**Background**

A specialist maker of packing-line equipment sells palletizing cells through regional dealers, who install and service them. It needs a six-axis palletizing robot arm on a pedestal, with a vacuum gripper, that takes filled cartons from a conveyor and stacks them on pallets standing around it. The control cabinet exists already and stands apart.

**Goals**

- Carry 125 kg at the tool flange, gripper included, with its centre of mass up to 300 mm in front of the flange.
- Reach 2.8 m from the swing axis to the wrist centre, all round, with no dead sector.
- Fill a 1,200 x 1,000 mm pallet centred 1.9 m from the swing axis, from 150 mm above the floor to a load height of 2.0 m.
- Lift cartons of 610 x 400 x 175 mm and up to 25 kg by their tops.
- Swing at 110 degrees a second or faster.
- Return to a place within 0.5 mm.
- Drop neither arm nor carton if the power fails.
- Let a dealer change any motor, or the whole wrist, without taking the rest of the arm apart.

**Constraints**

- 400 a year. This is an upper-middle product: buyers compare prices, but pay for uptime.
- The pedestal stands on a concrete floor, within 1.1 m square.
- The arm without its pedestal weighs at most 1,300 kg and is craned in one piece.
- Supply: 400 V three-phase, 2.5 kW mean draw, and air at 6 bar.
- Dusty warehouses, 0 to 45 °C, IP54.
- Tool flange to ISO 9409-1-125-6-M10. ISO 10218-1 applies.

---

**Where the wrist has to go**

I start from the pallet. The gripper I have in mind is 303 mm deep and hangs from a flange 215 mm below the wrist centre. With a 175 mm carton under it, the wrist centre must work between about 0.84 m and 2.52 m above the floor, at 1.5 to 2.4 m from the swing axis.

I choose a lower arm of 1,075 mm and a forearm of 1,730 mm, raised 225 mm over the elbow. The shoulder stands 312 mm forward of the swing axis and 670 mm above the base. Bolted straight to the floor, this arm needs its wrist bent about 109 to 117° for the top layer, and from about 112° the end of the gripper plate meets the forearm's nose when it lies along the arm. An 830 mm pedestal lifts the shoulder to 1.5 m. The lower arm now leans between -31° and 56° over the whole pallet, and the wrist bends between 16° and 86°. At the 76° lean limit the reach is 312 + 1,043 + 1,745 = 3,100 mm.

**The shoulder cannot hold this alone**

With the load stretched out to 3.1 m I estimate 9,940 N m about the shoulder, still to be checked by weighing. A 325 mm cycloidal reducer is rated at 4,900. I see three ways out:

- A reducer and motor of twice the torque would outgrow a cheek that is already 390 mm across.
- A counterweight 0.7 m behind the shoulder would need 4,900 / (9.81 x 0.7) = 710 kg, which breaks the mass limit.
- A gas spring weighs about 60 kg. I take this one.

Nitrogen at 40 bar acts on the ring between a 90 mm piston and a 32 mm rod: 5,557 mm² x 4 MPa = 22.2 kN. At 76° the lever is 221 mm, so it gives 4.9 kN m. About 5,050 N m remains, some 3 to 4% over the rating at full stretch. At the 2.8 m asked for, 195 kg of load and wrist come in by 0.3 m, which takes off 570 N m and leaves about 4,480.

A spring that leaks is a danger, so a pressure switch stops the arm below 33 bar. That is too late for the load: at 33 bar and 2.8 m J2 needs 4,480 + 4,900 x 7/40 = 5,340 N m, 9% over its rating, and cold alone takes 40 bar at 20 °C down to 37 at 0 °C. Charge and switching point must rise. The 35 N m brake of the J1 and J3 motors would hold 35 x 192.75 = 6,750 N m here, enough down to about 26 bar; if the gas leaked on, the stretched arm would fall. J2's motor therefore has a brake of 60 N m. It holds 60 x 192.75 = 11,570 N m, 16% more than the arm asks with no gas at all, though the load is not weighed yet. At the same diameter I estimate 65 mm for this brake instead of 38 and draw 68, so the motor is 30 mm longer than the other two, and dearer.

**Keeping weight off the elbow**

J3 has the same reducer at 185 to 1. Its 30 N m motor gives about 4,700 N m after losses, against an estimated load of 4,690. Three 12 kg motors at the wrist would add 36 x 9.81 x 1.73 = 610 N m. They therefore sit at the elbow and drive through the forearm by three nested tubes of 60, 40 and 20 mm.

Alone, the 20 mm shaft, 1.46 m long, would whirl at about 1,340 rpm, yet J6 needs 81 x 260 / 6 = 3,510. Four steady bearings join the tubes into one beam. I estimate 4,700 rpm for the set, to be tested. The tubes slide in splines at the wrist, so the aluminium forearm can grow and the wrist comes off as a unit.

The forearm is cast in A356. Iron at the same 9 mm wall would weigh 2.6 times as much. At its 136 mm waist the load and wrist give about 2.4 kN m on 107,000 mm³, or 22 MPa standing. The elbow housing is also A356. Turret, lower arm, base and the wrist's two main castings are ductile iron, for stiffness close to the axes and for compact bearing seats.

**Torque, axis by axis**

| Axis | Motor x ratio | Rated, N m | Speed, °/s |
|---|---|---|---|
| J1 | 30 N m x 142 | 3,100, set by the reducer | 130 |
| J2 | 30 x 192.75 | 4,900, set by the reducer | 115 |
| J3 | 30 x 185 | 4,700 | 125 |
| J4 | 9 x 98 | 740 | 180 |
| J5 | 9 x 107 | 780 | 180 |
| J6 | 9 x 81 | 560 | 260 |

The load alone asks 125 x 9.81 x 0.515 = 631 N m of J4 and J5. The reducers' own angular ball bearings carry the joints; J5 has a ball bearing on its far side as well. At J2, eighteen M16 screws on a 210 mm circle hold by friction: 18 x 130 kN x 0.15 x 0.105 m = 37 kN m, against a 12 kN m peak.

**Turning past a full circle**

No dead sector means more than 360°, so J1 turns ±185°. A fixed stop cannot allow that. A pin on the turret throws over a lever on the base, which then lies against one flank of a V. J2 has polyurethane buffers, and J3 a sleeved pin with a soft waist that bends before the housing does.

A cable chain round the outside would need room for that turn. I use a hollow J1 reducer instead and lead the harness up its axis through a guard tube of 80 mm bore. It twists over 1,130 mm between two clamps, then climbs the arm in a fabric sleeve.

The tool line runs outside, because the wrist is full of shafts. It ends at a rotary feed-through, so J6 turns without winding it.

**Standing, and holding the carton**

At J2's peak the overturning moment is about 12 from the drive, 4.9 from the gas spring and 1.9 from the weight on the shoulder's 312 mm offset, or 19 kN m. Across the pedestal's 990 mm diagonal this puts 19 kN into one 100 x 6 mm leg, or 8.5 MPa. The pedestal is welded from S235, and its seats are milled afterwards.

The gripper is a frame of slotted profiles with eight 75 mm cups of 165 N. That makes 1,320 N against 245 N of carton. The ejector's supply valve is open without current, so suction goes on in a power cut while there is air.

**Making 400 a year**

The large hollow links are sand castings. A welded lower arm would need long seams round a curved box, and would pull out of true before machining. The castings get draft, cored rooms and 4 mm of stock on most seats. Brackets are laser-cut and bent; short shafts are turned and ground, the long drive tubes sawn and ground. Gears are hobbed and case-hardened without flank grinding, so I leave 0.16 to 0.25 mm of backlash in the meshes. Motors, reducers, bearings, bevel gears, seals, suction cups and the ejector are bought.

**Assembly and service**

The J1 reducer goes into the turret, then the base is screwed on from below, and this unit is set on the pedestal's two pins. Lower arm, balancer, elbow and forearm follow. Wrist, balancer and shaft set are built on the bench. The harness is laid into its open clamps once the wrist is on, and the gripper comes last.

Each motor draws out with its gear after four screws; the axis must be propped first, because its brake leaves with it. The wrist comes off after sixteen screws, once the tool line is unplugged. The balancer must be let down before a pin is drawn.

**Check against the brief**

- 125 kg: not shown at 2.8 m, to be weighed and tested. J2 has 9% in hand with full gas, but none at 33 bar. J3 has practically no margin and should take J2's ratio, for 4,900 N m. Beyond 2.8 m J2 climbs to 3 to 4% over its rating, so the load must be less there.
- Reach and full circle: met, 3,100 mm and 370°.
- Pallet: met, at all four corners of the working field.
- Cartons: met standing still, with 5.4 times the weight, but not shown in motion. At 130°/s and 2.4 m a carton pulls sideways with 25 x 2.27² x 2.4 = 309 N, which the cups hold by friction, so the permissible acceleration has to be worked out and tried. If the air fails, only a non-return valve holds the vacuum. A power cut can stop the compressor too, so the ejector needs an air reservoir that cannot empty back into the supply, sized by a test with leaky cartons to last until a pallet has been put under the load.
- Swing speed: met, 130°/s.
- 0.5 mm: to be tested. Backlash at J1 alone gives 0.25 / 120 / 35.6 x 2,800 = 0.16 mm.
- Power failure: missed as drawn. Brakes hold by calculation, J2's even without gas, but suction holds only while there is air; to be tested with the reservoir.
- Motor and wrist changes: met, with four screws a motor and sixteen for the wrist.
- Footprint: met, 920 mm square. Each foot has holes for four M20 anchors, whose hold in the concrete is still to be calculated.
- Mass: 1,118 kg estimated, to be weighed. Four M20 threads in the turret take the crane.
- 400 V and air at 6 bar: met, with 400 V motors and a rotary air union for 10 bar. Mean draw: to be tested.
- IP54: missed. The drives and plugs are sealed, but the base is open below and at the top of the guard tube, so dust reaches the contacts and the battery board behind the connector panel. They need a closed box, sealed round each cable that leaves it, and then a test.
- Temperature: to be tested.
- Tool flange: met, six M10 on 125 mm. ISO 10218-1: to be assessed with the cabinet.
- Price: not costed.

Two limits and a warning go into the dealers' handbook. The gripper meets the forearm near the ends of J5's ±125°. A whole turn of J4 bends the tool conduit on half its usual radius, so cells should seldom go there; its life in that bend needs a test. The J1 and J3 motors also fit J2's seat, but must never be put there: without gas, their brake lets the stretched arm fall. A warning can't prevent that, so J2's seat needs a pin for which only its own motor has a hole.

The model below still lacks the reservoir, the closed box behind the panel, the pin in J2's seat, J3's new ratio and the higher gas settings. All five hold up its release.

design.py (build123d, millimetres) builds the pieces and their assembly, and ends with product, the parts list, where each made piece names the folder of its shop programs. Its other words: bodies: what moves as one, the first standing still; joins: how the copies of a body hold; joints: a tree, each at 0 in the pose drawn; after: joints that move first; stops: copies that meet at the end of a range; loops: pins that close a linkage; couples: gears, screws, belts and cables; followers: pushed along until they touch; cables: drawn only; order: each copy with the way it comes from, and how far; show: about six seconds of the product at work; stands: false if it is held, hung or bolted down; mounted: what a wall, door or bench holds; along: threaded on before the wire is fixed; pushed: stays until it is moved on; yearly: how many are made in a year; spec: the ratings, loads, sizes and flows of such a product; turn: leaves its place by turning; aside: pushed off its place meanwhile; drives: what moves each axis; tools: tool points with their payload; harnesses: wires and cables with their ends, holds and runs, cut to length; tolerances: datums, sizes and fits that matter, by piece. Part 1 of 6:

FILE: design.py
"""Six-axis long-arm palletizing robot on a pedestal, with a vacuum gripper that holds a carton."""
import math
from functools import cache
from typing import NamedTuple

from build123d import *


CUT = Mode.SUBTRACT


class Bore(NamedTuple):
    """A milled round seat or face about the z axis of a plane, cut from its mouth to its floor."""
    on: Plane
    d: float
    mouth: float
    floor: float
    fit: bool = False  # finished to size, with a lead-in chamfer
    island: float = 0  # a spigot that is left standing


class Flat(NamedTuple):
    """A milled rectangle, centred on a plane."""
    on: Plane
    length: float
    width: float
    mouth: float
    floor: float
    corner: float = 10


class Groove(NamedTuple):
    """A ring cut by a disc cutter that enters at one diameter and stops at another."""
    on: Plane
    enters: float
    stops: float
    mouth: float
    floor: float


class Holes(NamedTuple):
    """A pattern of holes: drilled, tapped, reamed, bored or spot-faced."""
    on: Plane
    at: list
    d: float
    mouth: float
    floor: float
    kind: str = "drill"
    pitch: float = 0  # if not coarse


class Snap(NamedTuple):
    """A flat snap ring for a shaft (DIN 9925) or a bore (DIN 9926)."""
    seat: float
    groove: float
    t: float
    radial: float

    def beside(self, face, side):
        """Its groove, on one side of a bearing's face."""
        return self.seat, self.groove, *sorted((face, face + side * (self.t + 0.1)))


class Round(NamedTuple):
    """A turned piece: (diameter, height at which it ends) from z = 0, outside and inside."""
    outside: tuple
    inside: tuple = ()
    edge: float = 0.5  # chamfer
    grooves: tuple = ()  # diameters of mouth and floor, start, end
    spline: tuple = ()  # broached: the shaft's diameter, start, end
    pitch: float = 0  # of a thread on the last step


class Key(NamedTuple):
    """Parallel key DIN 6885 A, with the depths of its ways."""
    width: float
    height: float
    length: float
    in_shaft: float
    in_hub: float


class Gear(NamedTuple):
    """A spur gear whose teeth stand on z = 0, or on a foot of some diameter and height."""
    module: float
    teeth: int
    face: float
    hub: tuple = ()
    inside: tuple = ()
    key: Key | None = None
    foot: tuple = ()
    grooves: tuple = ()
    spline: tuple = ()
    thinned: float = 0.04  # in modules: its share of the backlash, which leaves room for what the quench moves

    @property
    def backlash(self):
        return self.thinned * self.module

    @property
    def start(self):
        return self.foot[1] if self.foot else 0

    @property
    def blank(self):
        rim = (self.module * (self.teeth + 2), self.start + self.face)
        return Round((*[self.foot] * bool(self.foot), rim, *self.hub), self.inside, grooves=self.grooves, spline=self.spline)

    @property
    def length(self):
        return self.inside[-1][1]

    @property
    def keyway(self):
        return min(d for d, _ in self.inside) / 2 + self.key.in_hub


class Mitre(NamedTuple):
    """A 45 degree bevel gear, its apex at the origin."""
    module: float
    teeth: int
    face: float
    back: float
    hub: float
    bore: float
    key: Key
    collar: tuple = ()  # diameter and length of the hub's end, where it bears on an inner ring

    @property
    def cone(self):
        return self.module * self.teeth / math.sqrt(2)

    def on_cone(self, along, out):
        """Radius and height of a point so far along the pitch cone, and so many modules off it at the heel."""
        return tuple(along * (1 + side * out * self.module / self.cone) / math.sqrt(2) for side in (1, -1))

    @property
    def toe(self):
        return self.on_cone(self.cone - self.face, -1.6)


class Reducer(NamedTuple):
    """A cycloidal reducer: z = 0 is the back of the case's flange, +z points to the output face."""
    flange_d: float
    body_d: float
    carrier_d: float
    bore: float
    back: float
    flange: float
    nose: float
    face: float
    case_screws: tuple  # count, thread, circle
    carrier_screws: tuple
    ratio: float
    rated: float
    kg: float
    pin_turn: float = 180  # of the spring pin that clocks the link on the carrier

    @property
    def pin(self):
        return [polar(self.carrier_screws[2] / 2, self.pin_turn)]


class Motor(NamedTuple):
    """A servo motor: z = 0 is its flange face, the shaft points to +z."""
    side: float
    flange: float
    length: float
    cap: float
    pilot: float
    circle: float
    screw: float
    shaft: float
    reach: float
    key: Key
    power: tuple  # socket's mouth, and its way out
    signal: tuple
    kg: float
    brake: float = 38  # length of its brake


class Strip(NamedTuple):
    """Bent sheet, inner radius one thickness: legs are (flat length, fold after it), holes (leg, along, across, d)."""
    t: float
    width: float
    legs: tuple
    holes: tuple
    notch: tuple = ()  # from a place along the first leg to the strip's end, between two places across

    @property
    def feet(self):
        return [(along, across) for _, along, across, d in self.holes if d == CLEAR[6]]


class Clamp(NamedTuple):
    """A block clamp of two like halves on two M6 screws; its bore runs along y."""
    bore: float
    width: float
    height: float
    pitch: float
    length: float = 30

    @property
    def holes(self):
        return [(-self.pitch / 2, 0), (self.pitch / 2, 0)]


class Holder(NamedTuple):
    """A cable clamp in its place."""
    piece: str
    size: Clamp
    screw: str
    place: Location


def polar(r, angle):
    return r * math.cos(math.radians(angle)), r * math.sin(math.radians(angle))


def bolt_circle(count, circle, start=0.5):
    return [polar(circle / 2, (k + start) * 360 / count) for k in range(count)]


def four(x, y):
    return [(x, y), (-x, y), (-x, -y), (x, -y)]


def oblong(x0, x1, y0, y1, radius=0):
    return [(x, y, radius) if radius else (x, y) for x, y in ((x0, y0), (x1, y0), (x1, y1), (x0, y1))]


def both_sides(half):
    """The corners of an outline that is symmetric about its first axis."""
    return [*((x, -y, *radius) for x, y, *radius in half), *(corner for corner in half[::-1] if corner[1])]


def side_section(top, belly, waist, foot, end):
    return both_sides([(top, 0.46 * belly, 40), (0.6 * top, 0.88 * belly, 70), (5, belly, 150), (80, waist, 150), (end, foot, 9)])


def about_x(y=0, z=0):
    return Plane((0, y, z), (0, 1, 0), (1, 0, 0))


def about_y(x=0, z=0):
    return Plane((x, 0, z), (1, 0, 0), (0, 1, 0))


def about_z(x=0, y=0, turn=0):
    return Plane((x, y, 0), (*polar(1, turn), 0), (0, 0, 1))


def screw_holes(on, screws, mouth, floor, kind="drill"):
    count, thread, circle = screws
    return Holes(on, bolt_circle(count, circle), thread if kind == "tap" else CLEAR[thread], mouth, floor, kind)


def grease_port(on, deep):
    return Holes(on, CENTRE, GREASE_THREAD[0], 0, -PORT_DEEP, "tap", GREASE_THREAD[1]), Holes(on, CENTRE, 6, -PORT_DEEP, -deep)


def pin_hole(on, at, face, side):
    return Holes(on, at, CLOCK_PIN[1], face, face + side * (CLOCK_PIN[2] / 2 + 1))


def zero_hole(at, out):
    """Two of these, one on each link, lie in one plane when their axis stands at zero: the mastering gauge then enters both."""
    return Holes(Plane(at, z_dir=out), CENTRE, ZERO_HOLE[0], 1, -ZERO_HOLE[1], "gauge")


def end_hole(d, face, deep):
    return Holes(ON_Z, CENTRE, d, face, face + deep, "tap")


def eye_hole(at, d):
    return Holes(Plane(at), CENTRE, d, 0, -1.5 * d, "tap")


def stop_pin_seat(on):
    return Bore(on, STOP_BOSS + 8, STOCK, 0), Holes(on, CENTRE, STOP_PIN_D, 0, -STOP_PIN_SEATED, "bore"), Holes(on, CENTRE, 10, -STOP_PIN_SEATED, -STOP_PIN_SEATED - 18, "tap")


def spline_teeth(d, length):
    return Gear(SPLINE_MODULE, round(d / SPLINE_MODULE) - 2, length, thinned=PLAY / SPLINE_MODULE)


def steady_seats(number, start, end):
    """The bore of a tube round two steady bearings: ground from each end to just past them, and left as drawn between."""
    (near, far), (_, d, width) = STEADIES[number], BEARINGS[number]
    return (d, near + width + SEAT_SPARE - start), (d - BORE_STOCK, far - SEAT_SPARE - start), (d, end - start)


def drive_tube(d, bore, start, end, teeth, steady=None):
    """A tube between two places on the forearm, with a relief behind the teeth at each end; it is ground thinner between the seats of its steady bearings.
    Its bore is a diameter, or the number of the bearings that run in it."""
    (deep, wide), length = SPLINE_RELIEF, end - start
    steps, grooves = [(d, TUBE_END)] * bool(steady), [(d, d - 2 * deep, z, z + wide) for z in (teeth[0], length - teeth[1] - wide)]
    for x in STEADIES.get(steady, ()):
        near, far = x - start, x - start + BEARINGS[steady][2]
        steps += [(d - TUBE_EASED, near - SEAT_SPARE), (d + K5, far + SEAT_SPARE)]
        wire, cutter = WIRE_RINGS[d]
        grooves += [(d, d - wire, z - cutter / 2, z + cutter / 2) for z in (near - wire / 2, far + wire / 2)]
    return Round((*steps, *[(d - TUBE_EASED, length - TUBE_END)] * bool(steady), (d, length)), steady_seats(bore, start, end) if bore in STEADIES else ((bore, length),), 0.4, tuple(grooves))


def splines(tube):
    (d, length), (first, last) = tube.outside[-1], tube.grooves[:2]
    return (spline_teeth(d, first[2] + RELIEF_R), 0), (spline_teeth(d, length - last[3] + RELIEF_R), last[3] - RELIEF_R)


# ---- Shop standards
PITCH = {3: 0.5, 4: 0.7, 5: 0.8, 6: 1, 8: 1.25, 10: 1.5, 12: 1.75, 16: 2, 20: 2.5}
CLEAR = {3: 3.4, 4: 4.5, 5: 5.5, 6: 6.6, 8: 9, 10: 11, 12: 13.5, 16: 17.5, 20: 22}
CAP_HEAD = {3: (5.5, 2.5), 4: (7, 3), 5: (8.5, 4), 6: (10, 5), 8: (13, 6), 10: (16, 8), 12: (18, 10), 16: (24, 14), 20: (30, 17)}
G14, G12 = (13.16, 1.337), (20.96, 1.814)  # pipe threads ISO 228: diameter, pitch
GREASE_THREAD, PORT_DEEP, PLUG_L = (10, 1), 11, 8  # nipples DIN 71412 and plugs DIN 906
CLINCH = {5: (6.4, 8.7, 2), 6: (8.7, 11, 4)}  # clinch nuts: hole, body, height
STOCK, DRAFT, LEAD_IN = 4, 2, 1
PLAY, SPLINE_MODULE, SPLINE_RELIEF, RELIEF_R = 0.04, 1, (2.4, 14), 3
WHEEL_THINNED = 0.06  # with its pinion, a backlash of 0.1 module: it takes 0.34 of growth and run-out at J1, and 0.27 at module 2
K5, TIGHT, N6 = 0.01, 0.02, 0.02  # interference: small bearing seats; larger ones and hubs; needle cups
CLOCK_PIN, ZERO_HOLE = (6, 10, 20), (5, 8)
STOP_GAP = 2  # degrees from the software limits of J1, J2 and J3 to their stops
STOP_PIN_D, STOP_PIN_L, STOP_PIN_SEATED, STOP_BOSS, STOP_SLEEVE = 40, 110, 45, 76, (39, 60, 40)  # J1 and J3; the pin bends in a crash and is renewed
STOP_PIN = Round(((STOP_PIN_D - PLAY, STOP_PIN_L),), ((CLEAR[10], 75), (17.5, STOP_PIN_L)), 1)
J3_STOP_PIN = STOP_PIN._replace(grooves=((STOP_PIN_D, 36, STOP_PIN_SEATED + 1, STOP_PIN_SEATED + 21),))  # its waist bends at 62 to 110 kN, well before the elbow's horn yields
SLEEVE_END = STOP_PIN_L - STOP_PIN_SEATED - 2
TOOLING = 9  # holes by which castings are screwed to the machine table
CENTRE = [(0, 0)]
ON_X, ON_Y, ON_Z = about_x(), about_y(), about_z()

# ---- Axes, and the pose
PEDESTAL_H = 830
SHOULDER_X, SHOULDER_Z, LOWER_ARM, ELBOW_RISE, FOREARM, HAND = 312, 670, 1075, 225, 1730, 215
POSE = {"J1": -120, "J2": 25, "J3": 26, "J4": 0, "J5": 39}
RANGE = {"J1": (-185, 185), "J2": (-60, 76), "J3": (-180, 79), "J4": (-360, 360), "J5": (-125, 125), "J6": (-360, 360)}  # J3 against the lower arm: 301 from the horizontal

# ---- Bought drives
MAIN_KEY, MOTOR_KEY, BEVEL_KEY, SHAFT_KEY = Key(10, 8, 45, 5, 3.3), Key(8, 7, 32, 4, 3.3), Key(12, 6, 22, 3.9, 2.2), Key(5, 5, 12, 3, 2.3)
J1_RV = Reducer(440, 384, 340, 111, 10, 69, 81, 91, (16, 12, 412), (15, 16, 270), 35.6, 3136, 80, 0)
J2_RV = Reducer(325, 284, 253, 54, 42, 38, 84, 96, (24, 12, 304), (18, 16, 210), 192.75, 4900, 57)
J3_RV = J2_RV._replace(ratio=185)
J4_RV = Reducer(250, 210, 190, 50, 40, 33, 42, 49, (16, 10, 230), (16, 10, 166), 36.75, 980, 19)
J5_RV = Reducer(250, 210, 190, 52, 4, 24, 55, 62, (12, 10, 230), (12, 10, 166), 40, 1000, 14)
J6_RV = Reducer(200, 154, 138, 20, 10, 24, 35, 42, (12, 8, 184), (12, 8, 104), 81, 600, 8)
MAIN_MOTOR = Motor(174, 18, 280, 42, 114.3, 200, 12, 32, 70, MAIN_KEY, ((0, 105, -235), (0, 1, 0)), ((0, 84, -300), (0, 1, 0)), 29)
J2_MOTOR = MAIN_MOTOR._replace(length=310, signal=((0, 84, -330), (0, 1, 0)), kg=32, brake=68)  # its brake holds the arm without the balancer
WRIST_MOTOR = Motor(130, 14, 153, 30, 110, 145, 8, 24, 49, MOTOR_KEY, ((-22, 0, -198), (0, 0, -1)), ((26, 0, -198), (0, 0, -1)), 12)
SHAFT_COLLAR, O_RING, LIP_SEAL, J5_INPUT_KEY, J6_INPUT_KEY = 7, 2.5, 7, 78, -19
SQUEEZED, SPIGOT_RING_AT = 0.8 * O_RING, -5.5  # depth of the O-ring grooves, and the place of that in a reducer's spigot
END_SCREW, END_WASHER, DRAW_SEAT = 8, (8.4, 38, 3), 64  # hold the gears on the motor shafts
SHAFT_WASHER, THRUST_WASHER = (5.3, 20, 1.5), (16.1, 29, 1)
CASE_PORTS = {rv: [Plane((0, side * rv.flange_d / 2, z), z_dir=(0, side, 0)) for side in (1, -1)] for rv, z in ((J4_RV, 11), (J5_RV, 15))}  # grease in and out

# ---- Ball and needle bearings, seals: bore, outside, width
BEARINGS = {"6822": (110, 140, 16), "6914": (70, 100, 16), "6910": (50, 72, 12), "6906": (30, 47, 9), "6708": (40, 50, 6),
            "6804": (20, 32, 7), "6908": (40, 62, 12), "6304": (20, 52, 15), "6814": (70, 90, 10)}
CLEARANCES = {"6822": "/C3", "6914": "/C3", "6910": "/C3", "6906": "/C4"}  # both rings of these are pressed, which would close the normal radial clearance
HK2538, HK1616, HK2016 = (25, 32, 38), (16, 22, 16), (20, 26, 16)
TUBE_SEAL, FOREARM_SEAL, J4_INPUT_SEAL, PIVOT_SEAL, SIDE_SEAL = (90, 110, 12), (60, 80, 8), (70, 90, 8), (25, 32, 4), (80, 100, 7)
CIRCLIP = (45, 55, 2)
SNAPS = {"SW70": Snap(70, 68.2, 2, 2.8), "SW50": Snap(50, 48.8, 1.5, 2.3), "SW30": Snap(30, 29.2, 1.5, 2.3), "SW20": Snap(20, 19.2, 1.2, 1.75),
         "SB72": Snap(72, 73.2, 1.5, 2.3), "SB47": Snap(47, 48.2, 1.5, 2.3), "SB32": Snap(32, 33, 1.2, 1.75)}
WIRE_RINGS = {40: (2.5, 3), 20: (1.6, 2)}  # DIN 7993 A: shaft, wire, and the ball mill for its groove, which is 0.2 wider than the standard's

# ---- Pedestal
BASE_PAD_AT, BASE_PAD = 234, 146
BASE_BOLTS = four(280, 200) + four(200, 280)
TOP_W, TOP_T, SEAT_W, SEAT_DEEP = 810, 25, 154, 1
LEG, LEG_WALL, LEG_R, LEG_AT = 100, 6, 10, 350
FOOT_W, FOOT_T, ANCHOR_AT = 220, 20, 82
TOP_Z = PEDESTAL_H + SEAT_DEEP - TOP_T
WEB_T, WEB_AT, WEB_Z, WEB_HALF = 10, 385, 215, LEG_AT - LEG / 2
NOTCH_W, NOTCH_H, KNEE = 125, 95, 60
DIAMOND_W, DIAMOND_H, DIAMOND_Z = 460, 335, 480
GUSSET_W, GUSSET_H = 52, 150
TOP_TOOLING, HAND_HOLE = four(340, 150), 330  # the hole gives access to the J1 screws and the harness
BASE_DOWELS, BASE_DOWEL = [(262, 262), (-262, -262)], (16, 12, 22, 20)  # diameters of head and shank, seated and proud length
TOP_SEATS = [Bore(about_z(*at), SEAT_W, TOP_T, TOP_T - SEAT_DEEP) for at in four(BASE_PAD_AT, BASE_PAD_AT)]
TOP_HOLES = [Holes(ON_Z, BASE_BOLTS, CLEAR[20], TOP_T, 0), Holes(ON_Z, BASE_DOWELS, BASE_DOWEL[1], TOP_T, 0, "ream")]
LEG_VENT = [Holes(about_y(0, 80), CENTRE, 6, LEG / 2, LEG / 2 - LEG_WALL - 1)]

# ---- Cable clamps
CABLE_CLAMP, CONDUIT_CLAMP, CLAMP_SINK = Clamp(40, 76, 54, 60), Clamp(28, 56, 38, 42), 7
SLEEVE_CLAMP, SLEEVE_BORE = Clamp(54, 90, 66, 74), 55  # for the loose fabric sleeve in which the harness climbs the arm
GUIDE = Clamp(36, 66, 48, 52, 50)  # the conduit slides through, and its loops at the elbow pay out what the wrist takes
CORE_CLAMP, CLIP = Clamp(44, 82, 59, 66), (5, 12, 4)  # the clip's bore, its offset and height

# ---- Base
BASE_W, BASE_FOOT, BASE_RELIEF, BASE_TOP, BASE_CEILING, BASE_WALL, BASE_NECK = 620, 40, 6, 212, 172, 16, 222
BASE_ROWS = [(36, 252, 330), (160, BASE_NECK + 2, BASE_NECK + 12)]  # z, radius at the sides, radius at the corners
HAUNCH_R, HAUNCH_SLOPE = 192, 35  # the core is coned off toward the top of the skirt, which so joins the neck with its full wall
BOX_X, BOX_HALF, BOX_TOP, BOX_RIM, BOX_FLOOR = -314, 135, 165, 20, 30
J1_Z = 297
J1_SEAT = J1_Z - J1_RV.face
PANEL_T, PANEL_Z, PANEL_W, PANEL_H = 5, 87, 260, 148
PANEL_SCREWS = four(123, 66) + [(-24, 66), (-24, -66)]
# Heavy-duty bulkhead housings of sizes 24 B and 10 B, for hoods 43 wide; each has one side lever, which faces away from the other
SOCKETS, AIR_AT = {"Power": ((52, 38), 111, 130), "Signal": ((40, -27), 64, 83)}, (102, -5)  # place, width, pitch of the screws
SOCKET_H, SOCKET_FLANGE, SOCKET_PITCH, SOCKET_LEVER = 34, 43, 32, 33
BATTERY_AT, BATTERY_W, BATTERY_DEEP, BATTERY_PITCH, CELL_D, CELL_L = (-74, 15), 73, 62, 86, 33, 61
PANEL_TAPS = [(x + u, y + v) for (x, y), _, pitch in SOCKETS.values() for u, v in four(pitch / 2, SOCKET_PITCH / 2)] + [(BATTERY_AT[0], BATTERY_AT[1] + side * BATTERY_PITCH / 2) for side in (-1, 1)]
PANEL_ON, TRAY_ON, TRAY_SCREWS = Plane((BOX_X, 0, PANEL_Z), (0, -1, 0), (-1, 0, 0)), Plane((BOX_X + 191, 0, 36), (-1, 0, 0), (0, 0, 1)), [(-20, -33), (94, -33)]
BOARD, BOARD_AT, BOARD_HOLES, BOARD_RISE = (60, 40, 1.6), (77, -50), four(25, 15), 8
TRAY_CLAMP_AT, TRAY_EARTH, LUG_THICK = (20, 20), (62, 88), 1
TRAY = Strip(3, 210, ((185, 90), (20, 0)), (*((0, TRAY_CLAMP_AT[0], TRAY_CLAMP_AT[1] + y, CLINCH[6][0]) for y, _ in CORE_CLAMP.holes), (0, *TRAY_EARTH, CLINCH[6][0]),
                                            *((0, BOARD_AT[0] + x, BOARD_AT[1] + y, 3) for x, y in BOARD_HOLES), *((1, 12, y, CLINCH[5][0]) for y, _ in TRAY_SCREWS)), (176, 4, 76))
GUARD_TUBE = Round(((140, 8), (TUBE_SEAL[0], 236)), ((80, 236),), 1.5)
GUARD_SCREWS, GUARD_RING = (4, 6, 122), 105
EARTH_ON, EARTH_WASHER = about_z(283, 0).offset(BASE_FOOT - 2), (8.4, 16, 1.6)  # bare spot for the lug of the cabinet's earth lead
GUARD_CUTS = [screw_holes(ON_Z, GUARD_SCREWS, 0, GUARD_TUBE.outside[0][1])]
PANEL_CUTS = [Holes(ON_Z, PANEL_TAPS, 4, PANEL_T, -2, "tap")]
SOCKET_BACK, SOCKET_RIM, UNION_H, CELLS_AT = 20, 3.5, 18, four(18, 18)
BATTERY_HOLE = Holes(ON_Z, CENTRE, 5, SOCKET_RIM, -7, "tap")
# J1 turns more than once round: the turret's stop pin throws a lever over, which then lies on one flank of a V in the base
J1_STOP_R, LEVER_Z, LEVER_L, LEVER_W, LEVER_T, LEVER_SWING = 256, 105, 162, 40, 25, 33.5
LEVER_Y, LEVER_SCREW = J1_STOP_R - 13, (20, 40, 16, 22, 14)  # shoulder and its length, thread and its length, depth of the shoulder in the base
STOP_PAD, STOP_PAD_TOP, LEVER_ON = oblong(-136, 136, 150, 276, 14), 210, about_y(0, LEVER_Z).offset(LEVER_Y)
LEVER_CUTS = [Holes(ON_Z, CENTRE, LEVER_SCREW[0] + 0.25, LEVER_T, 0)]
BASE_SMALL_HOLES = [zero_hole((0, 1 - BASE_NECK, 195), (0, -1, 0)), Holes(ON_Z, BASE_DOWELS, BASE_DOWEL[0], BASE_FOOT, 0, "ream"),
                    Holes(LEVER_ON, CENTRE, LEVER_SCREW[0], 0, -LEVER_SCREW[4], "pointed"), Holes(LEVER_ON, CENTRE, LEVER_SCREW[2], -LEVER_SCREW[4], -40, "tap")]
BASE_CUTS = [
    *(Bore(about_z(*at), BASE_PAD + 10, -STOCK, 0) for at in four(BASE_PAD_AT, BASE_PAD_AT)),
    Bore(ON_Z, 312, BASE_CEILING - STOCK, BASE_CEILING),
    Bore(ON_Z, GUARD_RING + 2 * O_RING + 1, BASE_CEILING, BASE_CEILING + SQUEEZED),
    screw_holes(ON_Z, GUARD_SCREWS, BASE_CEILING, BASE_CEILING + 14, "tap"),
    Bore(ON_Z, 2 * BASE_NECK + 6, BASE_TOP + STOCK, BASE_TOP),
    Bore(ON_Z, J1_RV.carrier_d, BASE_TOP, J1_SEAT, True),
    screw_holes(ON_Z, J1_RV.carrier_screws, J1_SEAT, BASE_CEILING), pin_hole(ON_Z, J1_RV.pin, J1_SEAT, -1),
    Holes(ON_Z, BASE_BOLTS, 40, BASE_FOOT + 20, BASE_FOOT - 2, "spot"),
    Holes(ON_Z, BASE_BOLTS, CLEAR[20], BASE_FOOT - 2, 0),
    Holes(EARTH_ON, CENTRE, 36, 6, 0, "spot"), Holes(EARTH_ON, CENTRE, 8, 0, -16, "tap"),
    Holes(PANEL_ON, PANEL_SCREWS, 5, 0, -12, "tap"),
    Holes(ON_Z, four(70, 296), TOOLING, BASE_FOOT, 0, "tooling")]

# ---- Turret
DECK_Z, DECK_TOP, DECK_WALL, J1_MOTOR_Z, J1_MOTOR_TURN = 301, 355, 22, 392, 225
DECK = [(388, -105, 70), (388, 235, 120), (285, 362, 70), (-255, 424, 110), (-500, 366, 45), (-500, 100, 45), (-290, 30, 120), (-275, -238, 70), (-40, -280, 200), (222, -258, 45), (250, -135, 70)]
DECK_EDGE = 24
COLUMN_ROWS = [(345, 76, 372, -96, 184, 56), (368, 90, 355, -74, 160, 46), (430, 102, 344, -52, 140, 40), (505, 114, 378, -12, 135, 38), (580, 130, 452, 17, 132, 30),
               (660, 140, 480, 24, 128, 22)]  # z, x0, x1, y0, y1, corner
COLUMN_RIB = [(110, 312, 12), (300, 312, 12), (300, 350, 12), (215, 376, 110), (140, 474, 12), (110, 474, 12)]
COLUMN_WALL, CHEEK_R, CHEEK_Y, CHEEK_RIM, J2_MOTOR_Y, J2_Y = 28, 195, 10, 138, 30, 112
WINDOW_Y, WINDOW_Z, WINDOW_W, WINDOW_H = 50, 400, 66, 84
STOP_R, STOP_Y, DOG_TURN, DOG_T, BUFFER = 241, 97, 18, 56, (80, 50, 12, 20)
STOP_LUG = [(50, 0, 14), (50, -34, 18), (-60, -54, 160), (-185, -112, 16), (-200, 0, 16)]
PIVOT_X, PIVOT_Z, BALANCER_Y, EYE_W, PILLAR_T = -440, 640, 235, 100, 50
PILLAR_ROWS = [(340, -50, 345, 24, 128, 40), (364, -47, 280, 44, 116, 33), (400, -46, 226, 54, 108, 25), (480, -46, 146, 56, 103, 21), (560, -46, 76, 56, 99, 18),
               (PIVOT_Z, -43, 43, 57, 96, 15)]  # z, x0 and x1 from the pivot, y0 and y1 from the barrel's axis, corner
PILLAR_HEAD, SADDLE = 48, [(342, 80, 14), (560, 80, 14), (560, 52, 13), (470, 50, 48)]  # the saddle ties the pillars together behind the barrel: z, y, blend
DECK_RIBS, RIB_T = [((-300, 160), (-100, 56)), ((-268, 312), (-10, 117))], 44  # lead the balancer's pull from the pillars into the J1 boss
PILLAR_Y = BALANCER_Y + EYE_W / 2 + PILLAR_T
PIN_D, PIN_HEAD, PIN_HEAD_T, PIN_SCREWS = 25, 76, 10, (4, 8, 54)
PIVOT_WASHER, EYE_PLAY = (26, 44, 1.5), 0.4
J1_WHEEL = Gear(2.5, 96, 25, ((118, 30), (BEARINGS["6822"][0] + TIGHT, 46)), ((110, 5), (96, 46)), thinned=WHEEL_THINNED)
J1_PINION = Gear(2.5, 24, 28, ((50, 64),), ((MAIN_MOTOR.shaft, 64),), MAIN_KEY)
J1_GEAR_Z, J1_GEAR_SCREWS, J1_GEAR_SINK = 322, (8, 6, 142), 7
J1_WHEEL_CUTS = [Holes(ON_Z, bolt_circle(J1_GEAR_SCREWS[0], J1_GEAR_SCREWS[2]), 11, J1_WHEEL.face, J1_WHEEL.face - J1_GEAR_SINK, "spot"), screw_holes(ON_Z, J1_GEAR_SCREWS, J1_WHEEL.face - J1_GEAR_SINK, 0)]
J1_INPUT_HOLES = screw_holes(ON_Z, J1_GEAR_SCREWS, J1_Z - J1_GEAR_Z, J1_Z - J1_GEAR_Z + 14, "tap")
J1_BEARING_Z = J1_GEAR_Z + J1_WHEEL.hub[0][1]
J1_SEAL_Z = J1_GEAR_Z + J1_WHEEL.length
J1_MOTOR_ON = about_z(*polar(J1_WHEEL.module * (J1_WHEEL.teeth + J1_PINION.teeth) / 2, J1_MOTOR_TURN), J1_MOTOR_TURN)
J2_ON, PIVOT_ON = about_y(SHOULDER_X, SHOULDER_Z), about_y(PIVOT_X, PIVOT_Z)
PIVOT_SEATS = [Plane((PIVOT_X, BALANCER_Y, PIVOT_Z), (1, 0, 0), (0, side, 0)).offset(PILLAR_Y - BALANCER_Y) for side in (1, -1)]
DECK_CLAMP_AT, DECK_CLAMP_TURN, DECK_BRACKET_ON = 107, 140, about_z(96, 272, 130).offset(DECK_TOP)
EYE_BOSS = about_z(SHOULDER_X, 48).offset(SHOULDER_Z + CHEEK_R + 2)
J1_STOP_ON = Plane((0, -J1_STOP_R, J1_Z), (1, 0, 0), (0, 0, -1))
EQUIPMENT_HOLES = Holes(about_y(-370, 412).offset(PILLAR_Y + 15), [(-40, 0), (40, 0)], 16, 0, -24, "tap")  # in a pad on the outer pillar
# The arm is craned, folded to J2 -60 and J3 79, on four eye bolts DIN 580 M20 in the deck, under a spreader 1 m square
LIFTING_POINTS, LIFTING_R, LIFTING_Z = [(185, -150), (-215, -190), (-200, 385), (250, 315)], 27, DECK_TOP - 2
LIFTING_HOLES = Holes(ON_Z, LIFTING_POINTS, 20, LIFTING_Z, LIFTING_Z - 34, "tap")
# The harness rises on the J1 axis and arches over to the swing bracket; it twists between there and the clamp in the base
SWING_CLAMP_AT, SWING_BRACKET_ON, CLIP_ON = 170, about_z(82, -176, -90).offset(DECK_TOP), Plane((160, CHEEK_Y, 740), (-1, 0, 0), (0, -1, 0))
BOSS_CLAMPS = [about_z(*at).offset(J1_MOTOR_Z - 3) for at in ((64, -76), (52, 80, 25))]  # they lead the harness past the guard tube
SWING_BRACKET = Strip(4, 88, ((50, 90), (190, 0)), (*((1, SWING_CLAMP_AT, y, CLINCH[6][0]) for y, _ in CORE_CLAMP.holes), *((0, s, y, CLEAR[6]) for s, y in ((12, -30), (38, 30)))))
DECK_BRACKET = Strip(4, 70, ((54, 90), (152, 0)), (*((0, s, -24, CLEAR[6]) for s in (12, 40)), *((1, DECK_CLAMP_AT + s, y, CLINCH[6][0]) for x, _ in SLEEVE_CLAMP.holes for s, y in [polar(x, -DECK_CLAMP_TURN)])))
HARNESS_HOLES = [Holes(on, at, 6, 0, -14, "tap") for on, at in ((DECK_BRACKET_ON, DECK_BRACKET.feet), (SWING_BRACKET_ON, SWING_BRACKET.feet), (CLIP_ON, CENTRE),
                                                            *((plane, CABLE_CLAMP.holes) for plane in BOSS_CLAMPS))]
STOP_FACES = [Plane(Pos(SHOULDER_X, STOP_Y, SHOULDER_Z) * Rot(0, limit + DOG_TURN + side * STOP_GAP, 0) * Pos(side * (DOG_T / 2 + BUFFER[1]), 0, STOP_R) * Rot(0, -side * 90, 0))
              for limit, side in zip(RANGE["J2"], (-1, 1))]
TURRET_NIPPLES = [Plane((-85, 75, J1_MOTOR_Z - 3)), Plane((SHOULDER_X, CHEEK_Y, SHOULDER_Z + 125), (1, 0, 0), (0, -1, 0))]
TURRET_PLUG = Plane((25, -176, DECK_TOP))
TURRET_CUTS = [
    Bore(ON_Z, J1_RV.flange_d + 16, J1_Z - STOCK, J1_Z),
    Bore(ON_Z, J1_RV.body_d, J1_Z, J1_Z + J1_RV.back + 2, True),
    Bore(ON_Z, BEARINGS["6822"][1] - TIGHT, J1_BEARING_Z, J1_SEAL_Z, True),
    Bore(ON_Z, 128, J1_SEAL_Z, J1_SEAL_Z + 2),
    Bore(ON_Z, TUBE_SEAL[1], J1_SEAL_Z + 2, J1_SEAL_Z + 3 + TUBE_SEAL[2], True),
    screw_holes(ON_Z, J1_RV.case_screws, J1_Z, J1_Z + 24, "tap"),
    Flat(J1_MOTOR_ON, 192, 192, J1_MOTOR_Z + STOCK, J1_MOTOR_Z),
    Bore(J1_MOTOR_ON, MAIN_MOTOR.pilot, J1_MOTOR_Z, J1_MOTOR_Z - 6, True),
    screw_holes(J1_MOTOR_ON, (4, MAIN_MOTOR.screw, MAIN_MOTOR.circle), J1_MOTOR_Z, J1_MOTOR_Z - 20, "tap"),
    Bore(J2_ON, J2_RV.flange_d + 7, CHEEK_RIM, J2_Y),
    Bore(J2_ON, J2_RV.body_d, J2_Y, J2_Y - J2_RV.back - 2, True),
    screw_holes(J2_ON, J2_RV.case_screws, J2_Y, J2_Y - 25, "tap"),
    Flat(J2_ON, 190, 190, CHEEK_Y, J2_MOTOR_Y, 12),
    Bore(J2_ON, MAIN_MOTOR.pilot, J2_MOTOR_Y, J2_MOTOR_Y + 6, True),
    screw_holes(J2_ON, (4, MAIN_MOTOR.screw, MAIN_MOTOR.circle), J2_MOTOR_Y, J2_MOTOR_Y + 20, "tap"),
    Flat(about_z(PIVOT_X, BALANCER_Y), 104, EYE_W + 2 * PIVOT_WASHER[2] + EYE_PLAY, PIVOT_Z + 40, PIVOT_Z - 42),
    *(cut for on in PIVOT_SEATS for cut in (Bore(on, 90, STOCK, 0), screw_holes(on, PIN_SCREWS, 0, -17, "tap"))),
    Holes(PIVOT_ON, CENTRE, PIN_D, PILLAR_Y, 2 * BALANCER_Y - PILLAR_Y, "ream"),
    *stop_pin_seat(J1_STOP_ON), *HARNESS_HOLES, EQUIPMENT_HOLES,
    *(Bore(about_z(*at), 2 * LIFTING_R, DECK_TOP, LIFTING_Z) for at in LIFTING_POINTS), LIFTING_HOLES,
    zero_hole((0, -J1_STOP_R - STOP_BOSS / 2, 320), (0, -1, 0)), zero_hole((SHOULDER_X + CHEEK_R - 6, 115, SHOULDER_Z), (1, 0, 0)),
    Bore(EYE_BOSS, 70, STOCK, 0), Holes(EYE_BOSS, CENTRE, 16, 0, -24, "tap"),
    *(Holes(face, CENTRE, BUFFER[2], 0, -BUFFER[3] - 3, "tap") for face in STOP_FACES),
    *(cut for on, deep in zip((*TURRET_NIPPLES, TURRET_PLUG), (40, 60, 46)) for cut in grease_port(on, deep)),
    Holes(ON_Z, [(-400, 235), (-230, 235), (-60, 290), (250, 240), (75, -228), (-245, 60)], TOOLING, DECK_TOP, DECK_Z, "tooling")]

# ---- Balancer: the barrel holds nitrogen at 40 bar, which draws the piston into its cylinder with 22 kN
CUP_INSET, SEAL_INSET = 5.5, 1
ROD_EYE_D, ROD_EYE_W, ROD_EYE_L, ROD_SHANK = 60, HK2538[2] + 2 * CUP_INSET, 94, 40  # the rod swings on a sealed needle bearing, as the barrel does
CRANK, LUG_R, LUG_HALF, LUG_GAP = 222, 42, 52, ROD_EYE_W + 2 * PIVOT_WASHER[2] + EYE_PLAY
# The eye lies between the rod pin's shoulder and a boss on the inner lug, which is faced through the outer lug's bore
LUG_Y, LUG_BOSS_Y, LUG_BOSS, ROD_PIN_NECK, ROD_PIN_SCREWS = BALANCER_Y + LUG_HALF, BALANCER_Y - LUG_GAP / 2, 3, 50, (4, 6, 64)
BARREL_R, BARREL_NECK, BARREL_SHOULDER, BARREL_END, BARREL_WALL, EYE_R = 160, 58, 240, 385, 9, 40
HEAD_PILOT, HEAD_RING, HEAD_SPIGOT, HEAD_FLANGE, HEAD_BOSS, HEAD_SCREWS = 250, 252, 16, 18, (130, 28), (8, 12, 284)
ROD_D, PISTON_D, PISTON_T, PISTON_BACK, GAS_ROOM = 32, 90, 30, 420, (106, 372)  # ISO 3320 sizes; the stroke outlasts the squeeze of the J2 buffer
ROD_NUT, ROD_PITCH, ROD_THREAD, ROD_TIP = (24, 36, 12), 2, 52, 36 - ROD_EYE_L
ROD_SEAL, ROD_BUSH, ROD_WIPER, PISTON_SEAL = (ROD_D, 42, 7), (ROD_D, 36, 30), (ROD_D, 42, 4), (70, PISTON_D, 10)
PISTON_LAND, PISTON_THREAD, ROD_SHOULDER, VENT_D = 16, 20, 27, 10  # the room behind the piston breathes through the rod and its eye
PISTON = Round(((PISTON_D - 2 * PLAY, PISTON_LAND), (PISTON_SEAL[0], PISTON_T)),
               ((PISTON_THREAD - ROD_PITCH, ROD_SHOULDER - SQUEEZED), (PISTON_THREAD + 2 * O_RING + 1, ROD_SHOULDER), (ROD_D, PISTON_T)),
               grooves=(SNAPS["SW70"].beside(PISTON_LAND + PISTON_SEAL[2], 1),))
PISTON_CUTS = [Holes(ON_Z, CENTRE, PISTON_THREAD, 0, PISTON_T, "tap", ROD_PITCH)]
PISTON_ROD = Round(((PISTON_THREAD, ROD_SHOULDER), (ROD_D - 2 * PLAY, PISTON_BACK + ROD_TIP - ROD_THREAD), (ROD_NUT[0], PISTON_BACK + ROD_TIP)), edge=0.8, pitch=ROD_PITCH)
CYLINDER_D, CYLINDER_FLANGE, CYLINDER_SCREWS, CYLINDER_SEAT, BOTTOM_T, BOTTOM_SPIGOT = 102, (134, 14), (6, 6, 120), GAS_ROOM[1] - BARREL_END, 8, 4
CYLINDER_L = GAS_ROOM[1] - GAS_ROOM[0] + BOTTOM_SPIGOT
CYLINDER = Round(((CYLINDER_FLANGE[0] - PLAY, CYLINDER_FLANGE[1]), (CYLINDER_D, CYLINDER_L)), ((PISTON_D + 5, CYLINDER_FLANGE[1] - 2), (PISTON_D, CYLINDER_L)), 1)
CYLINDER_BOTTOM = Round(((CYLINDER_D, BOTTOM_T), (PISTON_D - 2 * PLAY, BOTTOM_T + BOTTOM_SPIGOT)), edge=1.5)
CYLINDER_CUTS = [screw_holes(ON_Z, CYLINDER_SCREWS, 0, CYLINDER_FLANGE[1]),  # the gas passes between the screws
                 *(Holes(Plane((0, 0, CYLINDER_FLANGE[1] / 2), z_dir=(*out, 0)), CENTRE, 6, CYLINDER_FLANGE[0] / 2, PISTON_D / 2 - 2) for out in bolt_circle(CYLINDER_SCREWS[0], 2, 0))]
HEAD_CUTS = [
    Bore(ON_Z, HEAD_PILOT + 3 * STOCK, -HEAD_SPIGOT - STOCK, -HEAD_SPIGOT), Bore(ON_Z, 2 * BARREL_R + 6, -HEAD_SPIGOT, 0, True, HEAD_PILOT - 2 * PLAY),
    Bore(ON_Z, CYLINDER_FLANGE[0], -HEAD_SPIGOT, CYLINDER_SEAT, True), Bore(ON_Z, ROD_SEAL[1], CYLINDER_SEAT, CYLINDER_SEAT + ROD_SEAL[2], True),
    Bore(ON_Z, ROD_BUSH[1] - TIGHT, CYLINDER_SEAT + ROD_SEAL[2], HEAD_BOSS[1] - 2, True), screw_holes(ON_Z, CYLINDER_SCREWS, CYLINDER_SEAT, 0, "tap"),
    Bore(ON_Z, HEAD_BOSS[0] + 6, HEAD_BOSS[1] + STOCK, HEAD_BOSS[1]), Bore(ON_Z, ROD_WIPER[1], HEAD_BOSS[1], HEAD_BOSS[1] - ROD_WIPER[2], True),
    Bore(ON_Z, 2 * BARREL_R + 6, HEAD_FLANGE + STOCK, HEAD_FLANGE, island=HEAD_PILOT), screw_holes(ON_Z, HEAD_SCREWS, HEAD_FLANGE, 0)]
SPAN_X, SPAN_Z = SHOULDER_X - PIVOT_X - polar(CRANK, POSE["J2"])[0], SHOULDER_Z - PIVOT_Z + polar(CRANK, POSE["J2"])[1]
SPAN = math.hypot(SPAN_X, SPAN_Z)
PIN_L, ROD_PIN_L, CENTRE_HOLE = 106, PIN_HEAD_T + 2 * LUG_HALF, 4
BALANCER_PIN = Round(((PIN_HEAD, PIN_HEAD_T), (PIN_D - 0.01, PIN_L)))
ROD_PIN = Round(((PIN_HEAD, PIN_HEAD_T), (ROD_PIN_NECK - 0.03, PIN_HEAD_T + LUG_HALF - LUG_GAP / 2), (PIN_D - 0.01, ROD_PIN_L)))
PIN_CUTS = [screw_holes(ON_Z, PIN_SCREWS, 0, PIN_HEAD_T), *grease_port(-ON_Z, PIN_L / 2 + 5), Holes(ON_Z, CENTRE, 6, PIN_L, PIN_L / 2)]  # grease enters between the two cups
ROD_PIN_CUTS = [screw_holes(ON_Z, ROD_PIN_SCREWS, 0, PIN_HEAD_T), *grease_port(-ON_Z, PIN_HEAD_T + LUG_HALF + 3),
                Holes(about_x(0, PIN_HEAD_T + LUG_HALF), CENTRE, 3, -PIN_D / 2 - 1, 0)]  # grease leaves on the unloaded side, toward the barrel
ROD_EYE_OUTLINE = [(-ROD_EYE_L, -ROD_SHANK / 2, 2), (-10, -ROD_EYE_D / 2, 40), (ROD_EYE_D / 2, -ROD_EYE_D / 2, ROD_EYE_D / 2 - 1)]
ROD_EYE_OUTLINE += [(x, -y, radius) for x, y, radius in ROD_EYE_OUTLINE[::-1]]
ROD_EYE_CUTS = [Holes(ON_Y, CENTRE, HK2538[1] - N6, ROD_EYE_W / 2, -ROD_EYE_W / 2 - 1, "bore"), Holes(ON_X, CENTRE, ROD_NUT[0], -ROD_EYE_L, ROD_TIP + 6, "tap", ROD_PITCH),
                Holes(about_y(ROD_TIP + 9, 0), CENTRE, 3, ROD_EYE_W / 2, 0)]
# Gauge, charging valve and pressure switch have taper threads, in the thick rim of the barrel on its inner side
GAS_PORTS, GAS_HEX, SWITCH_H = {name: Plane(Pos(341, 0, 0) * Rot(turn, 0, 0)).offset(BARREL_R) for name, turn in (("gauge", 76), ("valve", 58), ("switch", 40))}, (2, 12), 44
BARREL_CUTS = [
    *(cut for port in GAS_PORTS.values() for cut in (Holes(port, CENTRE, G14[0], 0, -13, "tap", G14[1]), Holes(port, CENTRE, 6, -13, -32))), eye_hole((BARREL_END - 20, 0, BARREL_R), 12),
    Bore(ON_X, 2 * BARREL_R + 6, BARREL_END + STOCK, BARREL_END),
    Bore(ON_X, HEAD_RING + 2 * O_RING + 1, BARREL_END, BARREL_END - SQUEEZED),
    Bore(ON_X, HEAD_PILOT, BARREL_END - SQUEEZED, BARREL_END - 42, True),
    screw_holes(ON_X, HEAD_SCREWS, BARREL_END, BARREL_END - 20, "tap"),
    *(Bore(ON_Y, 2 * EYE_R + 6, side * (EYE_W / 2 + STOCK), side * EYE_W / 2) for side in (1, -1)),
    Holes(ON_Y, CENTRE, HK2538[1] - N6, EYE_W / 2, -EYE_W / 2, "bore")]

# ---- Lower arm
HUB_R, ELBOW_HUB_R, WAIST_R, ARM_WALL, ARM_EDGE, ARM_PARTING = 185, 158, 2050, 13, 16, 280
ARM_INNER = [(-220, 146), (260, 146, 900), (540, 161, 900), (860, 206, 500), (1280, 206)]  # z, y, blend
ARM_OUTER = [(1280, 355), (950, 355, 400), (790, 335, 400), (290, 335, 600), (0, 310, 600), (-220, 304)]
J3_Y, J2_WEB, J3_WEB, ELBOW_HUB_Y, ELBOW_RECESS = 184, 243, 315, 272, 168
DOG_ON = Plane(Rot(0, DOG_TURN, 0) * about_y(0, STOP_R).location)
J3_STOP_R, J3_STOP_TURN = 205, 12
J3_STOP_ON = Plane(Pos(0, 202, LOWER_ARM) * Rot(0, -J3_STOP_TURN, 0) * Pos(0, 0, -J3_STOP_R) * Rot(90, 0, 0))
CHANNEL_W, CHANNEL_Y, CHANNEL_Z = 108, 303, (215, 830)
ARM_WINDOWS, WINDOW_D, OUTER_WINDOW = (330, 720), 84, 280
ARM_CLAMPS = [about_y(x, z).offset(y) for x, y, z in ((-92, 356, 170), (0, CHANNEL_Y, 545), (0, 360, 868))]
ARM_CLAMP_AT = 60  # on a bracket that turns the hose outward, clear of the elbow's hub
ARM_BRACKET = Strip(4, 92, ((26, 55), (76, 0)), (*((0, 12, y, CLEAR[6]) for y, _ in SLEEVE_CLAMP.holes), *((1, ARM_CLAMP_AT, y, CLINCH[6][0]) for y, _ in SLEEVE_CLAMP.holes)))
ARM_BRACKET_ON = Plane(ARM_CLAMPS[2].location * Rot(0, 0, -90) * Pos(-ARM_BRACKET.feet[0][0], 0))
ARM_COVER = Strip(2, 290, ((18, 90), (32, -90), (112, -90), (32, 90), (18, 0)), tuple((leg, s, y, CLEAR[5]) for leg, s in ((0, 7), (4, 11)) for y in (-125, 0, 125)))
COVER_HALF, COVER_ON = 80, about_y(0, 545).offset(335)
COVER_SCREWS = [(x, y) for x in (-73, 73) for y in (-125, 0, 125)]
J3_ON, CRANK_ON = about_y(0, LOWER_ARM), about_y(-CRANK, 0)
HUB_PORTS = [Holes(on, bolt_circle(6, 100), GREASE_THREAD[0], y, y - PORT_DEEP, "tap", GREASE_THREAD[1])
             for on, y in ((ON_Y, J2_WEB + STOCK), (J3_ON, J3_WEB + 20))]  # the tooling holes, plugged: they let the old grease out
LOWER_ARM_CUTS = [
    Bore(ON_Y, J2_RV.carrier_d, J2_Y + J2_RV.nose + 4, J2_Y + J2_RV.face, True),
    screw_holes(ON_Y, J2_RV.carrier_screws, J2_Y + J2_RV.face, J2_WEB + STOCK),
    Bore(J3_ON, J3_RV.carrier_d, ELBOW_HUB_Y, J3_Y + J3_RV.face, True),
    screw_holes(J3_ON, J3_RV.carrier_screws, J3_Y + J3_RV.face, J3_WEB + STOCK),
    Bore(ON_Y, J2_RV.carrier_screws[2] + 34, J2_WEB + STOCK, J2_WEB, island=J2_RV.carrier_screws[2] - 34),
    Bore(J3_ON, J3_RV.carrier_screws[2] + 34, J3_WEB + STOCK, J3_WEB, island=J3_RV.carrier_screws[2] - 34),
    pin_hole(ON_Y, J2_RV.pin, J2_Y + J2_RV.face, 1), pin_hole(J3_ON, J3_RV.pin, J3_Y + J3_RV.face, 1), *stop_pin_seat(J3_STOP_ON),
    zero_hole((HUB_R - 2, 200, 0), (1, 0, 0)), zero_hole((-ELBOW_HUB_R, 297, LOWER_ARM), (-1, 0, 0)), eye_hole((0, 297, LOWER_ARM + ELBOW_HUB_R), 16),
    Bore(CRANK_ON, PIN_HEAD + 12, LUG_Y + 30, LUG_Y),
    Holes(CRANK_ON, CENTRE, ROD_PIN_NECK, LUG_Y, LUG_BOSS_Y + LUG_GAP, "through"),
    Bore(CRANK_ON, ROD_PIN_NECK - 1, LUG_BOSS_Y + STOCK, LUG_BOSS_Y),
    Holes(CRANK_ON, CENTRE, PIN_D, LUG_BOSS_Y, BALANCER_Y - LUG_HALF, "ream"),
    screw_holes(CRANK_ON, ROD_PIN_SCREWS, LUG_Y, LUG_Y - 13, "tap"),
    *(Flat(on, 114, 56, STOCK, 0) for on in ARM_CLAMPS[::2]),
    *(Holes(on, SLEEVE_CLAMP.holes, 6, 0, -16, "tap") for on in ARM_CLAMPS),
    Holes(COVER_ON, COVER_SCREWS, 5, 0, -12, "tap"),
    *HUB_PORTS, *(Holes(ports.on, ports.at, TOOLING, web + 20, web - 45, "tooling") for ports, web in zip(HUB_PORTS, (J2_WEB, J3_WEB)))]

# ---- Elbow housing: x runs along the forearm
RING_R, J3_MOTOR_Y, MOTOR_BOX, FRONT_WALL, ELBOW_WALL = 170, -20, 91, 145, 26
WRIST_MOTOR_X, ROOT_X, GEARBOX_HALF, GEARBOX_TOP, GEARBOX_DRAFT, GEAR_ROOM = 100, 245, 149, 160, 3, (120, 214)
ROOT_PILOT, ROOT_RING, ROOT_SCREWS, ROOT_WASHER, ROOT_FLANGE = 236, 238, (12, 12, 266), (13, 20, 2), 25
ROOT_PIN = [(ROOT_SCREWS[2] / 2, 0)]
# The J3 stop pin meets the back of the side arm at one end of its way, and a horn on the front wall at the other
J3_BACK_STOP = polar(J3_STOP_R, RANGE["J3"][0] - STOP_GAP + J3_STOP_TURN - 90)[0] + STOP_SLEEVE[1] / 2
J3_FRONT_STOP = polar(J3_STOP_R, RANGE["J3"][1] + STOP_GAP + J3_STOP_TURN - 90)[1] + STOP_SLEEVE[1] / 2
HORN = [(FRONT_WALL - 15, -10, 8), (RING_R - 2, -10, 8), (RING_R - 2, J3_FRONT_STOP, 18), (230, J3_FRONT_STOP, 8), (230, 72, 14), (190, 92, 50), (FRONT_WALL - 15, 92, 8)]
HORN_Y = 108, 180
SIDE_ARM = [(FRONT_WALL, -40, 8), (FRONT_WALL, 243, 8), (104, 243, 8), (104, 221, 10), (J3_BACK_STOP, 221, 8), (J3_BACK_STOP, 171, 25), (-42, 163, 10), (-60, 80, 20), (-60, -40, 8)]
SIDE_ARM_Y = 88, 172

MOTOR_CASE = [(-MOTOR_BOX, -MOTOR_BOX, 16), (0, -MOTOR_BOX - GEARBOX_DRAFT, 200), (FRONT_WALL, -MOTOR_BOX, 64), (FRONT_WALL, 140, 14), (WRIST_MOTOR_X + 5, 140, 14),
              (WRIST_MOTOR_X + 5, MOTOR_BOX + 13, 4), (25, MOTOR_BOX, 60), (-MOTOR_BOX, MOTOR_BOX - GEARBOX_DRAFT, 16)]
# The strap leads the side arm's pull along the gear box's wall: x, y0, y1, z0, z1, corner
STRAP_ROWS = [(0, 141, 170, 190, 219, 10), (45, 139, 175, 190, 258, 14), (100, 139, 177, 160, 318, 16), (140, 126, 174, 185, 326, 20), (185, 124, 160, 218, 296, 16), (224, 124, 145, 226, 256, 9)]
# Side arm and strap flare into the motor plate, in rows like the strap's
FLARE_ROWS = [[(76, 90, 150, 202, 219, 6), (91, 87, 150, 200, 223, 8), (100, 80, 150, 196, 231, 14), (104, 68, 150, 190, 241, 24)],
              [(78, 141, 160, 212, 286, 9), (92, 138, 158, 212, 308, 9), (100, 134, 154, 212, 325, 9), (104, 126, 151, 212, 342, 9)]]
# Between the J3 and J6 motors a web ties the overhang of the motor plate back to the motor's box: x, y of its edge, top
WEB_ROWS = [(20, -28, 102), (60, -42, 104), (85, -58, 105), (96, -72, 107), (104, -88, 118)]
DRUM_ROWS, DRUM_WALL = [(112, 146, 156, 44), (150, 141, 151, 66), (190, 139, 149, 84), (214, 138, 148, 94), (238, 130, 132, 120)], 17  # the gear box's waist: x, half width, top, its corners
DRUM_RIBS, DRUM_RIB_T, MOTOR_PLATE = {50: 199, 68: 171, 112: 171, 130: 199, 150: 172, 196: 150, 266: 150, 304: 150}, 16, 128  # turn about the forearm: height at the motor plate
BELLY, BELLY_ROOM = [(4, 0, 84), (138, -40, 127)], [(14, 0, 68), (126, -33, 103)]  # the cone from the motor's box to the ring sags, to leave the J6 motor room: y, z, radius
ELBOW_GUSSET = [(0, -10), (147, 100), (147, 200), (-120, 200), (-128, 165), (-92, 88, 80)]  # widens the front wall to a saddle under the gear box
SADDLE_BLEND, GEAR_ROOM_BLEND = 20, 16  # fillets of the drum on its saddle and round its floor
WRIST_MODULE, WHEEL_TEETH, PINION_TEETH, J6_TEETH = 2, 80, 30, 25
MOTOR_TURN = {"J4": 130, "J5": 50, "J6": 270}
MOTOR_AT = {axis: polar(WRIST_MODULE * (J6_TEETH if axis == "J6" else (WHEEL_TEETH + PINION_TEETH) / 2), turn) for axis, turn in MOTOR_TURN.items()}
PINIONS = {axis: Gear(WRIST_MODULE, teeth, 20, ((38, length),), ((WRIST_MOTOR.shaft, length),), MOTOR_KEY)
           for axis, teeth, length in (("J4", PINION_TEETH, 101), ("J5", PINION_TEETH, 79), ("J6", J6_TEETH, 43))}
# The three wheels run in one another, each on a bearing between a shoulder and a snap ring; they alone locate the long shafts
J4_WHEEL = Gear(WRIST_MODULE, WHEEL_TEETH, 18, ((78, 50), (70 + K5, 72)), ((72 - K5, 16), (66, 22), (57, 44), (60 - TIGHT, 72)),
                grooves=(SNAPS["SB72"].beside(4, -1), SNAPS["SW70"].beside(66, 1)), spline=(60, 22, 44), thinned=WHEEL_THINNED)
J5_WHEEL = Gear(WRIST_MODULE, WHEEL_TEETH, 18, ((56, 42), (50 + K5, 59), (48, 72)), ((47 - K5, 13), (42, 19), (37, 44), (40 - TIGHT, 72)), foot=(58, 16),
                grooves=(SNAPS["SB47"].beside(4, -1), SNAPS["SW50"].beside(54, 1)), spline=(40, 19, 44), thinned=WHEEL_THINNED)
J6_WHEEL = Gear(WRIST_MODULE, J6_TEETH, 18, ((35, 24), (30 + K5, 37)), ((17, 18), (20 - TIGHT, 37)), grooves=(SNAPS["SW30"].beside(33, 1),), spline=(20, 0, 18))
J4_WHEEL_X, J5_WHEEL_X, J6_WHEEL_X = 189, 151, 131
FORE_ON = about_x(0, ELBOW_RISE)
EARS, EAR_T = [Plane(FORE_ON.location * Rot(0, 0, turn) * Pos(GEARBOX_HALF, side)) for turn, side in ((0, 104), (180, -104), (212, 0))], 24  # hold the casting down, and are milled off to low pads
EAR, EAR_HOLE, EAR_LEFT = [(-44, -22), (24, -10, 8), (24, 10, 8), (-44, 22)], (13, 0, 0), 2.5
UPPER_CLAMP_AT, LOWER_CLAMP_AT, TOOL_CLAMP_AT, TOOL_CLAMP_TURN = (110, -47), (150, -4), (112, 76), 135
TOOL_SOCKET_AT, TOOL_AIR_AT, TOOL_SOCKET = (16, 90), (16, 62), (16, 1.5, 14)  # the arm's own lines end here; thread, pitch and height of the socket
